We supply plumbers and hardware shops, and we want our own adjustable water pump pliers for turning pipes and unions.
They will live in damp vans and be used with wet, gritty hands.

1. Grip steel pipe of 21.3, 26.9 and 33.7 mm outside diameter, and also pick up 1 mm wire.
2. Keep the handles within one hand. On any size in that range they span at most 85 mm over their outsides at the hand. Take the hand as centred 40 mm in from the end of the shorter-reaching handle.
3. A 300 N squeeze there must put at least 1.2 kN on a pipe. It must not bend anything for good or make the setting jump.
4. The setting changes without tools, and no part can come loose and get lost.
5. If the jaws slip off the work, at least 15 mm must remain between the handles at the middle of the hand.
6. The head must pass between pipes 13 mm apart.
7. Shut in the smallest setting, the tool fits a 275 mm pouch. It weighs at most 0.4 kg.
8. The teeth must bite steel pipe and stay sharp.
9. It must reach the customer free of rust, and must still work once any oil has worn off.
10. The handles need a comfortable, non-slip hold. No electrical rating is needed.
11. We need 100,000 a year.

The maker is a hand-tool forge with its own machining and moulding. It has no dip line for plastic coatings, and it can harden a piece only as a whole.

---

**What the squeeze does**

Two crossed levers carry the jaws. I put the hand 170 mm from the pivot and the middle of the jaws' pipe recess 31 mm from it. In the smallest setting, 300 N gives 300 × 170 / 31 = 1.6 kN on the work. While gripping there, the pivot sees at most the sum of the two forces, just under 2 kN.

Opening the jaws in parallel means moving the pivot toward the handles, which shortens the hand's lever. The wide settings therefore decide the force target.

**How the arms cross and how the setting holds**

| Choice | Option | Result |
|---|---|---|
| Crossing | Arms side by side, 6.5 mm each in the 13 mm allowed | Load lines 6.5 mm apart: 2 kN × 6.5 mm = 13 Nm prying the joint open |
| | **One arm through a box in the other** | Load is symmetrical; the box guides both faces |
| Setting | Spring button in a toothed slot | Fine steps, but a spring and a catch that grit can hold off its seat |
| | **Scalloped slot and a pin with one flat** | Holds by shape, with no extra pieces |
| Seats over 32.4 mm | Five | Handles span about 93 mm before the next seat takes over: too wide |
| | **Seven** | About 77 mm |
| | Nine | Throats only 0.65 mm narrower than the pin |

For seven seats, the second seat closes down to a 4.2 mm opening, so the first must open that far. The span is 54 + 170 × 4.2 / 31 = 77 mm. Six seats would give about 84 mm, which leaves little to spare.

**A slot nearly square to the jaws**

The jaws lie at 52° to the handles and the slot at 27.5° the other way, so they cross at 79.5°. Each 5.4 mm seat then opens the jaws by 5.3 mm and shifts them only 1 mm along each other.

The seats are 9.05 mm circles that overlap into throats of 7.39 mm. The pin is 8.8 mm round and 7.0 mm across its flat. With the handles closed, its round side meets throats 1.41 mm too narrow for it. With the handles spread by 62.5°, the flat lies along the slot. The pin drops about 0.8 mm toward its flat and slides with 0.39 mm to spare. The cusps on the edge that its round side passes are rounded to R0.6.

**Eleven millimetres through the head**

The neck of the inner arm is 4 mm thick and runs in a 4.15 mm passage. The cheeks are 2.9 mm thick, or 3.4 mm where a raised rim surrounds the slot. That makes 11 mm over the rims. The pin ends level with them, so nothing catches.

The moment at the pivot is 300 × 170 = 51 Nm. The neck has a section modulus of about 235 mm³ through the pin hole, so it sees about 220 MPa. In bending, the inner shank is the worst place: 60 mm from the pivot it has about 130 mm³, and 300 × 110 / 130 gives about 250 MPa. The box has about 400 mm³ across the first seat, so it sees 130 MPa. C45 at 46 HRC yields above 1,000 MPa. The pin's D section is 52 mm². Its worst load, about 3 kN, comes when the handles are squeezed empty onto the finger stop described below. In double shear that is 3,000 / (2 × 52) = 29 MPa. The catch in the seats sets the pin's size, not its strength.

**A pin without a head**

The pin must turn with the inner arm, or its flat would lose its timing. Its round middle, 8.99 mm, is pressed into an 8.95 mm hole up to a 0.8 mm ledge. A D-shaped opening in the ledge keys the flat. The fit alone puts at least 210,000 × 0.04 / (2 × 8.95) = 470 MPa round the hole, on top of the bending.

The middle ends 0.3 mm inside the neck's far face. If it stood proud, it would sit in a seat of the far cheek, where 8.99 mm can't pass a 7.39 mm throat, and the setting would lock.

**Keeping fingers out**

In the first seat the jaw tips meet while the grips are still 29 mm apart at the hand. In the last seat, parallel jaws would leave only about 15 mm, and nothing would yet have stopped the handles. So the inner arm steps from its 4 mm neck to a 7 mm shank, and this 1.5 mm shoulder lands on the edge of the box in seats two to seven. The shoulder is upright, so it can't wedge the cheeks apart. A 0.3 mm chamfer on the cheeks clears its R0.2 root.

That leaves about 21 mm at the hand, but not under the full squeeze. Over the 146 mm from shoulder to hand the inner arm springs about 300 × 146³ / (3 × 210,000 × 750) = 2 mm, the stiffer outer arm about 1 mm, and the pin's play in its seat costs 1 mm more: 21 − 4 = 17 mm. For this the inner shank bends 3 mm outward ahead of its grip. Run straight on, it would leave only 14 mm. The sum leaves out the box edge's forging tolerance and bedding-in. The shoulder lands about 18 mm from the pivot, so 0.2 mm there costs 0.2 × 165 / 18 = 2 mm at the hand, all there is to spare.

**Jaws for pipe and wire**

Each jaw has fine teeth at the tip, about 1.1 mm apart, then a V-shaped recess with teeth just over 2 mm apart. The V's flanks slope at about 23°, so a 33.7 mm pipe needs 33.7 / cos 23° = 37 mm between the roots. The sixth seat gives that with the jaws about 5° open. The pads are 9 mm wide.

**Pieces and how they are made**

| Piece | Material | Process | What it asks of the shape |
|---|---|---|---|
| Outer arm | C45, blackened | Drop forged; passage and slot milled in one set-up; teeth broached; hardened; rims and pads ground | Flat parting in the middle plane, 6° draft, R1.5 edges; passage ends that a 63 mm disc leaves |
| Inner arm | C45, blackened | Drop forged; neck faced; hole and teeth cut; hardened; pads and hole ground | Parallel neck faces; teeth straight across the jaw |
| Pivot pin | 42CrMo4 | Cold headed, hardened, ground | Short lead on the fitted middle |
| Grip, two | Soft PVC | Moulded on the primed handle | Wall over 1 mm; steel free of oil |

At 100,000 a year the forging dies pay, and they put the steel where the moment is. Milling the slot through both cheeks in one set-up lines up the seats. Without a dip line, the vinyl is moulded in place. Six dimples in each face of the handle key it. No parts are bought in.

**Getting a 7 mm handle through a 4.15 mm passage**

1. Before hardening, heat the box and spread its cheeks to 7.2 mm. Thread the bare inner handle through and press the cheeks back on the neck.
2. Harden and blacken the pair, then grind pads, rims and, through the first seat, the pin hole.
3. Press the pin in through the first seat, up to the ledge.
4. Try all seven seats.
5. Degrease and prime the handles, then mould the grips.
6. Oil head, shanks and joint, keeping the grips dry. Work the joint, drain and wipe.

**Check against the brief**

| Need | Verdict |
|---|---|
| Pipes to 33.7 mm; 1 mm wire | Met: the sixth seat grips 33.7 mm; the tips meet in the first |
| Span at most 85 mm | Met: about 77 mm at worst |
| 1.2 kN on a pipe | Met: 33.7 mm pipe sits in the sixth seat, with the pivot 24 mm nearer the hand: 300 × 146 / 31 = 1.4 kN |
| No lasting bend, no jump | Met by calculation for shanks and box: 250 MPa in bending against 1,000 MPa, seats catch by 1.41 mm; to be tested. Press fit and squeeze together at the pin hole must be worked out before release |
| No tools, no loose parts | Met for the tools and the arms, which the closed slot keeps together; the hold of the pressed pin and the grips is to be tested |
| 15 mm between handles | Not yet shown: about 21 mm at the middle of the hand before the handles spring, and 17 mm under the full squeeze, less the box edge's tolerance and bedding-in. Mill that edge to a set limit or bend the shank further out; to be tested under the full squeeze |
| Head under 13 mm | Met: 11 mm |
| 275 mm; 0.4 kg | Met: 250 mm; about 0.34 kg calculated |
| Teeth bite and last | To be tested: see below |
| Rust; works dry | Oil film to be tested; the seats hold by shape and need no oil. Turning and sliding dry, with grit in the passage's 0.15 mm play, isn't shown: to be tested, and if it binds, the passage must widen |
| Comfortable, non-slip hold | To be tested with wet, gritty hands; the grips are smooth, and need ribs if they slip |
| 100,000 a year | Processes suit it; the hot spreading needs proving |

**Weak spots still open**

- The teeth leave this shop at the body's 46 HRC. An outside induction pass to 56 HRC between steps 2 and 3 could harden them further, and wear with and without it needs testing.
- Squeezed empty, the shoulder puts up to about 1.6 kN on each cheek's edge, and so about 3 kN on the pin. The edge will bed in.
- Toward the joint the gap between the grips falls to 16 mm.
- Half open, the pin can shift about 1 mm in its seat. It can't pass a throat until about 44°, but a dry joint may need a shake before it closes.
- The oil wears off, so the user must dry and oil the tool after wet work. That keeps rust off; whether the joint still works without it is to be tested.

design.py (build123d, millimetres) builds the pieces and their assembly, and ends with product, the parts list, where each made piece names the folder of its shop programs. Its other words: bodies: what moves as one, the first standing still; joins: how the copies of a body hold; joints: a tree, each at 0 in the pose drawn; after: joints that move first; holds_by: the pair that keeps a setting, or hand, or load; stops: copies that meet at the end of a range; order: each copy with the way it comes from, and how far; show: about six seconds of the product at work; stands: false if it is held, hung or bolted down; yearly: how many are made in a year; spec: the ratings, loads, sizes and flows of such a product; turn: leaves its place by turning.

FILE: design.py
"""Water pump pliers, 250 mm, with a box joint and seven seats."""
from build123d import *


# Both arms lie about z = 0, with their origin in the first seat.
JAW_WIDTH = 9
RIM_THICK, BOX_THICK, SHANK_THICK, NECK_THICK = 11, 10, 7, 4
DRAFT, PAD_DRAFT, RIM_DRAFT, RECESS_DRAFT = 6, 12, 20, 10
EDGE_R, PAD_FILLET = 1.5, 2
# The shank's shoulder is upright, so that it can't wedge the cheeks apart; their broken edges clear its root
NECK_FILLET, CHEEK_CHAMFER = 0.2, 0.3
TAPER_FROM, TAPER_TO = 48, 75  # the outer shank thins from box to handle
RECESS_AT, RECESS_ANGLE, RECESS_LENGTH, RECESS_WIDTH, RECESS_DEPTH = (57, -24), -2, 40.5, 5.5, 0.6

SLOT_ANGLE, SEATS, SEAT_PITCH, SEAT_D, RIM_WIDTH = -27.5, 7, 5.4, 9.05, 17
CUSP_R = 0.6  # on the edge that the pin's round side slides past
TRAVEL = (SEATS - 1) * SEAT_PITCH
# The passage is what a disc cutter leaves as it runs along each edge of the box. Its front wall stops the arm wide open
PASSAGE_WIDTH, DISC_D = NECK_THICK + 0.15, 63
DISC_RUNS = [((15.5, 14), (33.5, 6.2)), ((20, -30.3), (9.8, -25))]

PIN_D, PIN_CORNER = 8.8, 0.5
PIN_ACROSS = 7
# The pin's round middle is pressed into the neck from the far side, up to a ledge whose D-shaped opening keys its flat
HOLE_D, LEDGE, KEY_PLAY = 8.95, 0.8, 0.1
PIN_TIGHT, PIN_LEAD, PIN_NOSE_D = 0.04, 0.3, PIN_D + 0.05
UNDER_LEDGE = NECK_THICK / 2 - LEDGE
PIN_SUNK = 0.3  # the round middle ends so far inside the neck's far face, so that it can't catch in a seat
PIN_STEP = PIN_SUNK - NECK_THICK / 2

GRIP_LENGTH, GRIP_THICK, GRIP_LIP = 131.5, SHANK_THICK + 3, 0.5
# Sections of a grip: x from its mouth, y of the middle, width, thickness
GRIP_ROWS = [(x, y, width, GRIP_THICK) for x, y, width in
             [(0, 0, 13.4), (20, 0.4, 12.6), (45, 0.5, 12.4), (70, 0.5, 12.4), (95, 0.4, 12.4), (120, 0, 12.2)]]
TIP_ROWS = [(x, 0, width, thick) for x, width, thick in
            [(122, 12.1, 9.9), (124, 11.7, 9.7), (126, 10.7, 9.1), (128, 8.8, 7.6), (129.6, 6.2, 5.4), (130.8, 3.4, 3), (GRIP_LENGTH, 1, 0.9)]]
GRIP_MOUTH = 79.5
DIMPLES, DIMPLE_FROM, DIMPLE_PITCH, DIMPLE_D, DIMPLE_DEPTH = 6, 35, 15, 5, 0.6  # in both faces of a handle; they key the grip

SLOT = Rot(0, 0, SLOT_ANGLE)
TURNED_OVER = Rot(180, 0, 0)
UPPER_JAW = Pos(-35.6, -31.7) * Rot(0, 0, 52)  # x runs from the tips along the closing line, y into the jaw
LOWER_JAW = UPPER_JAW * TURNED_OVER
UPPER_HANDLE = Pos(GRIP_MOUTH, 12.9) * Rot(0, 0, -0.5)  # x runs from the grip's mouth, y away from the other handle
LOWER_HANDLE = Pos(GRIP_MOUTH, -25.7) * Rot(0, 0, -2) * TURNED_OVER


def placed(frame, rows):
    """The rows of a jaw or handle, in the arm's coordinates."""
    return [(*tuple((frame * Pos(x, y)).position)[:2], r) for x, y, r in rows]


# Outlines of the forgings at the parting: x, y, corner radius. The inner shank bends outward at x = 40, to leave room for fingers
HANDLE = [(-8, 5.4, 150), (50, 5.5, 1500), (126, 4.7, 4.5), (126, -4.7, 4.5), (22, -4.4, 300), (-8, -5.7, 35)]
PAD = [(-1.5, -1.2, 1.5), (-1.5, 3.3, 1.5), (13, 10.8, 4), (27, 6, 3.5), (27, -1.2, 1.5), (24, -1.2, 2), (16, 1.8, 4), (8, -1.2, 4)]
JAW = [(23, -1, 2), (15, 4, 2), (-2, -1, 2), (-2, 3.4, 2), (11.5, 10.8, 30)]
BOX = [(-30, 4, 2.5), (34, -29.2, 45), *placed(LOWER_HANDLE, HANDLE), (40, -5, 200), (-16, 20, 23)]
OUTER_JAW = [(-33.3, -3.5, 60), (-27, 7.5, 2), *placed(UPPER_JAW, [(39, -1, 2), *JAW])]
INNER_ARM = [(-11.3, -6.7, 2.5), *placed(LOWER_JAW, [(31, -1, 2), *JAW]), (-3, -18.3, 100), (21.5, 2.5, 25), (40, 3.2, 100),
             *placed(UPPER_HANDLE, HANDLE)[::-1], (40, 15.7, 100), (-4, 16.2, 12)]
# The neck is faced between these shoulders. From the second seat on, the shank's meets the box before the grips can strike;
# it is crowned, so that it lands where it has its full height.
PAD_SHOULDER = placed(LOWER_JAW, [(2, 13.5, 0), (26, 5.2, 2.5), (26, -4, 0)])
SHANK_SHOULDER = [(17.5, 20, 0), (15.2, 7.3, 1), (22, 3.7, 25), (34, 0.3, 0)]

# Runs of teeth from the land at the tip inward: where the run ends, how many teeth, how deep
TIP_LAND = 1.2
TIP_TEETH = ((7.8, 0), 6, 0.45)
UPPER_TEETH = [TIP_TEETH, ((17.5, 4), 5, 0.9), ((25, 0.6), 4, 0.8), ((30.5, 0.9), 5, 0.45)]
LOWER_TEETH = [TIP_TEETH, ((16, 3.5), 4, 0.8), ((24.5, 0.4), 4, 0.8), ((30.5, 0.7), 6, 0.45)]
THROAT = (35.3, 1.3)


def outline(rows):
    with BuildSketch() as sketch:
        with BuildLine():
            Polyline([row[:2] for row in rows], close=True)
        make_face()
        for x, y, r in rows:
            if r:
                fillet(sketch.vertices().sort_by_distance((x, y, 0))[0], r)
    return sketch.face()


def drafted(rows, height, angle):
    with BuildPart() as body:
        extrude(outline(rows), height)
        draft(body.faces().filter_by(Plane.XY, reverse=True), Plane.XY, angle)
    return body.part


def forged_half(rows, thick, above=None):
    """What one die forms of a flat body: drafted from the parting, its edge rounded."""
    with BuildPart() as half:
        add(drafted(rows, thick / 2, DRAFT))
        if above:
            add(above, mode=Mode.SUBTRACT)
        flanks = half.faces().filter_by(lambda face: face.bounding_box().min.Z < 1)
        fillet(flanks.edges().filter_by(lambda edge: edge.bounding_box().min.Z > 1), EDGE_R)
    return half.part


def jaw_half(rows, jaw, stock):
    """A flat body with the raised pad of its jaw, blended in."""
    with BuildPart() as half:
        add(forged_half(rows, SHANK_THICK))
        pad = drafted(placed(jaw, PAD), SHANK_THICK, PAD_DRAFT)
        add(pad)
        level = half.faces().filter_by(Plane.XY).sort_by(Axis.Z)[1]
        fillet(level.edges().filter_by(lambda edge: pad.distance_to(edge @ 0.5) < 0.001), PAD_FILLET)
        split(bisect_by=Plane.XY.offset(JAW_WIDTH / 2 + stock), keep=Keep.BOTTOM)
    return half.part


def above_shank(drop=0):
    """All that lies above the face of the outer arm, or above a floor so far below it."""
    high, low = BOX_THICK / 2 - drop, SHANK_THICK / 2 - drop
    side = [(-50, high, 0), (TAPER_FROM, high, 150), (TAPER_TO, low, 25), (220, low, 0), (220, BOX_THICK, 0), (-50, BOX_THICK, 0)]
    return extrude(Plane.XZ * outline(side), 60, both=True, mode=Mode.PRIVATE)


def dimples(frame):
    """What the dies sink into both faces of a handle."""
    with BuildPart() as sunk:
        with BuildSketch(Plane.XY.offset(SHANK_THICK / 2)), Locations([(DIMPLE_FROM + k * DIMPLE_PITCH, 0) for k in range(DIMPLES)]):
            Circle(DIMPLE_D / 2)
        extrude(amount=-DIMPLE_DEPTH, taper=RECESS_DRAFT)
        mirror(about=Plane.XY)
    return frame * sunk.part


def teeth_profile(runs):
    """What is broached off a jaw to leave its tip and teeth, in the jaw's coordinates."""
    crest = Vector(TIP_LAND, 0)
    points = [(-3, -4), (-3, 6), (0, 6), (0, 0), (TIP_LAND, 0)]
    for end, count, depth in runs:
        step = (Vector(end) - crest) / count
        for _ in range(count):
            root = crest + step / 2 + step.normalized().rotate(Axis.Z, 90) * depth
            crest += step
            points += [(root.X, root.Y), (crest.X, crest.Y)]
    return points + [THROAT, (THROAT[0], -4)]


def outer_forging(stock=0):
    """stock: what is ground off the rims and pads."""
    with BuildPart() as arm:
        add(forged_half(BOX, BOX_THICK, above_shank()))
        add(jaw_half(OUTER_JAW, UPPER_JAW, stock))
        with BuildSketch(Plane.XY.offset(RIM_THICK / 2 - 1)), Locations(SLOT * Pos(TRAVEL / 2, 0)):
            SlotCenterToCenter(TRAVEL, RIM_WIDTH)
        extrude(amount=1 + stock, taper=RIM_DRAFT)
        with BuildPart(mode=Mode.SUBTRACT):
            with BuildSketch(Plane.XY.offset(BOX_THICK / 2)), Locations(RECESS_AT):
                SlotOverall(RECESS_LENGTH, RECESS_WIDTH, rotation=RECESS_ANGLE)
            extrude(amount=-SHANK_THICK / 2, taper=RECESS_DRAFT)
            add(above_shank(RECESS_DEPTH), mode=Mode.INTERSECT)
        mirror(about=Plane.XY)
        add(dimples(LOWER_HANDLE), mode=Mode.SUBTRACT)
    return arm.part


def make_outer_arm():
    with BuildPart() as arm:
        add(outer_forging())
        with BuildSketch():
            for start, end in DISC_RUNS:
                SlotArc(Edge.make_line(start, end), DISC_D)
        extrude(amount=PASSAGE_WIDTH / 2, both=True, mode=Mode.SUBTRACT)
        cheeks = arm.faces().filter_by(Plane.XY).filter_by(lambda face: abs(face.center().Z) < PASSAGE_WIDTH / 2 + 0.01)
        chamfer(cheeks.edges().filter_by(GeomType.LINE).group_by(Axis.Y)[-1], CHEEK_CHAMFER)
        with BuildSketch(Plane(SLOT)) as slot:
            with Locations([(k * SEAT_PITCH, 0) for k in range(SEATS)]):
                Circle(SEAT_D / 2)
            fillet(slot.vertices().group_by(Axis.Y)[-1], CUSP_R)
        extrude(amount=RIM_THICK, both=True, mode=Mode.SUBTRACT)
        with BuildSketch(Plane(UPPER_JAW)):
            Polygon(*teeth_profile(UPPER_TEETH), align=None)
        extrude(amount=JAW_WIDTH, both=True, mode=Mode.SUBTRACT)
    return arm.part


def inner_forging(stock=0):
    with BuildPart() as arm:
        add(jaw_half(INNER_ARM, LOWER_JAW, stock))
        mirror(about=Plane.XY)
        add(dimples(UPPER_HANDLE), mode=Mode.SUBTRACT)
    return arm.part


def make_inner_arm():
    with BuildPart() as arm:
        add(inner_forging())
        with BuildPart(mode=Mode.SUBTRACT) as relief:
            neck = outline([*PAD_SHOULDER, (-25, 20, 0), *SHANK_SHOULDER, (34, -40, 0)])
            extrude(Pos(0, 0, NECK_THICK / 2) * neck, JAW_WIDTH / 2)
            fillet(relief.edges().group_by(Axis.Z)[0], NECK_FILLET)
            mirror(about=Plane.XY)
        extrude(pin_end(KEY_PLAY), NECK_THICK, both=True, mode=Mode.SUBTRACT)
        with BuildSketch(Plane.XY.offset(UNDER_LEDGE)):
            Circle(HOLE_D / 2)
        extrude(amount=-NECK_THICK, mode=Mode.SUBTRACT)
        with BuildSketch(Plane(LOWER_JAW)):
            Polygon(*teeth_profile(LOWER_TEETH), align=None)
        extrude(amount=JAW_WIDTH, both=True, mode=Mode.SUBTRACT)
    return arm.part


def pin_end(play=0):
    with BuildSketch() as end:
        Circle((PIN_D + play) / 2)
        split(bisect_by=Plane.YZ.offset((PIN_D - play) / 2 - PIN_ACROSS))
        fillet(end.vertices().group_by(Axis.X)[0], PIN_CORNER)
    return end.face()


def make_pivot_pin():
    seat, low, high = (HOLE_D + PIN_TIGHT) / 2, PIN_STEP, UNDER_LEDGE
    with BuildPart() as pin:
        with BuildSketch(Plane.XZ):
            Polygon((0, low), (seat, low), (seat, high - PIN_LEAD), (PIN_NOSE_D / 2, high), (0, high), align=None)
        revolve()
        extrude(pin_end(), RIM_THICK / 2, both=True)
    return pin.part


def grip_body():
    with BuildPart() as body:
        for rows in (GRIP_ROWS, GRIP_ROWS[-1:] + TIP_ROWS):
            for x, y, width, thick in rows:
                with BuildSketch(Plane.YZ.offset(x)), Locations((y, 0)):
                    RectangleRounded(width, thick, 0.36 * thick)
            loft()
        fillet(body.faces().sort_by(Axis.X)[0].edges(), GRIP_LIP)
    return body.part


def handle():
    """The steel inside a grip, the same on both arms."""
    with BuildPart() as steel:
        add(forged_half([(x, y, r if x > 0 else 2) for x, y, r in HANDLE], SHANK_THICK))
        mirror(about=Plane.XY)
        add(dimples(Location()), mode=Mode.SUBTRACT)
    return steel.part


def make_grip():
    # The shop has no dip line, so the vinyl is moulded on the handle
    with BuildPart() as grip:
        add(grip_body())
        add(handle(), mode=Mode.SUBTRACT)
    return grip.part


MIDDLE = Pos(0, 0, RIM_THICK / 2)
ALONG_SLOT, ACROSS_SLOT = (SLOT * Pos(1, 0)).position, (SLOT * Pos(0, 1)).position
RELEASE, WIDE_OPEN = 90 + SLOT_ANGLE, 70  # the pin's flat lies along the slot; the neck meets the passage's front wall
SQUEEZE, HAND_AT = 300, 170  # newtons of the hand, and how far from the pin

if __name__ == "__main__":
    grip = make_grip()
    assembly = Compound(children=[
        MIDDLE * make_outer_arm(),  # Outer arm-1
        MIDDLE * make_inner_arm(),  # Inner arm-1
        MIDDLE * make_pivot_pin(),  # Pivot pin-1
        MIDDLE * LOWER_HANDLE * grip,  # Grip-1
        MIDDLE * UPPER_HANDLE * grip,  # Grip-2
    ])

product = {
    "name": "Water pump pliers, 250 mm",
    "yearly": 100000,
    "pieces": {
        # The pads and rims of the black arms are ground bright, and the bright pin is black between its ends
        "Outer arm": {"folder": "outer_arm", "material": "steel C45", "finish": "blackened steel"},
        "Inner arm": {"folder": "inner_arm", "material": "steel C45", "finish": "blackened steel"},
        "Pivot pin": {"folder": "pivot_pin", "material": "alloy steel 42CrMo4", "finish": "steel"},
        # The vinyl is soft, plasticised PVC
        "Grip": {"folder": "grip", "material": "PVC", "finish": "#fcc008 plastic"},
    },
    "bodies": {"outer": ["Outer arm-1", "Grip-1"], "inner": ["Inner arm-1", "Pivot pin-1", "Grip-2"]},
    "joins": [["Pivot pin-1", "Inner arm-1", "press"], ["Grip-1", "Outer arm-1", "overmould"], ["Grip-2", "Inner arm-1", "overmould"]],
    # The hand holds the turn, and the cusps hold the slide in any of the seven seats. The turn's range is that of the first seat;
    # in the others the shank's shoulder ends it both ways. Between seats the pin also dips 0.8 toward its flat
    "joints": [{"name": "pivot", "type": "turn-slide", "on": "outer", "moves": "inner", "at": MIDDLE.position, "axis": ALONG_SLOT, "about": [0, 0, 1],
                "range": {"turn": [0, WIDE_OPEN], "slide": [0, TRAVEL]}, "after": {"pivot.turn": RELEASE}, "holds_by": "hand"}],
    "stops": [*({"joint": "pivot.turn", "at": at, "between": ["Inner arm-1", "Outer arm-1"]} for at in (0, WIDE_OPEN)),
              *({"joint": "pivot.slide", "at": at, "between": ["Pivot pin-1", "Outer arm-1"]} for at in (0, TRAVEL))],
    "order": [{"put": ["Outer arm-1"]},
              # Before hardening, the cheeks are spread hot, the bare handle is threaded through, and they are pressed back on the neck
              {"put": ["Inner arm-1"], "turn": {"at": [0, 0, 0], "axis": [0, 0, 1], "angle": RELEASE},
               "path": [ALONG_SLOT * TRAVEL, ACROSS_SLOT * -220]},
              {"put": ["Pivot pin-1"], "from": [0, 0, -1], "travel": 15},
              # The grips are formed in place, on dry handles, and not pushed on; head, shanks and joint are then oiled against rust
              {"put": ["Grip-1", "Grip-2"], "from": [1, 0, 0], "travel": 135}],
    "show": [{"move": {"pivot.turn": 15}, "seconds": 0.5}, {"move": {"pivot.turn": 0}, "seconds": 0.5},
             {"move": {"pivot.turn": RELEASE}, "seconds": 0.9}, {"move": {"pivot.slide": 3 * SEAT_PITCH}, "seconds": 0.8},
             {"move": {"pivot.turn": 0}, "seconds": 1.2}, {"move": {"pivot.turn": RELEASE}, "seconds": 0.9},
             {"move": {"pivot.slide": 0}, "seconds": 0.6}, {"move": {"pivot.turn": 0}, "seconds": 0.9}],
    "stands": False,  # held in the hand
    "spec": {"size": [250, 56, None],
             "loads": [{"joint": "pivot.turn", "newtons": SQUEEZE},
                       {"on": "Grip-2", "newtons": SQUEEZE, "way": [0, -1, 0], "at": [HAND_AT, 18.5, RIM_THICK / 2]}]},
}
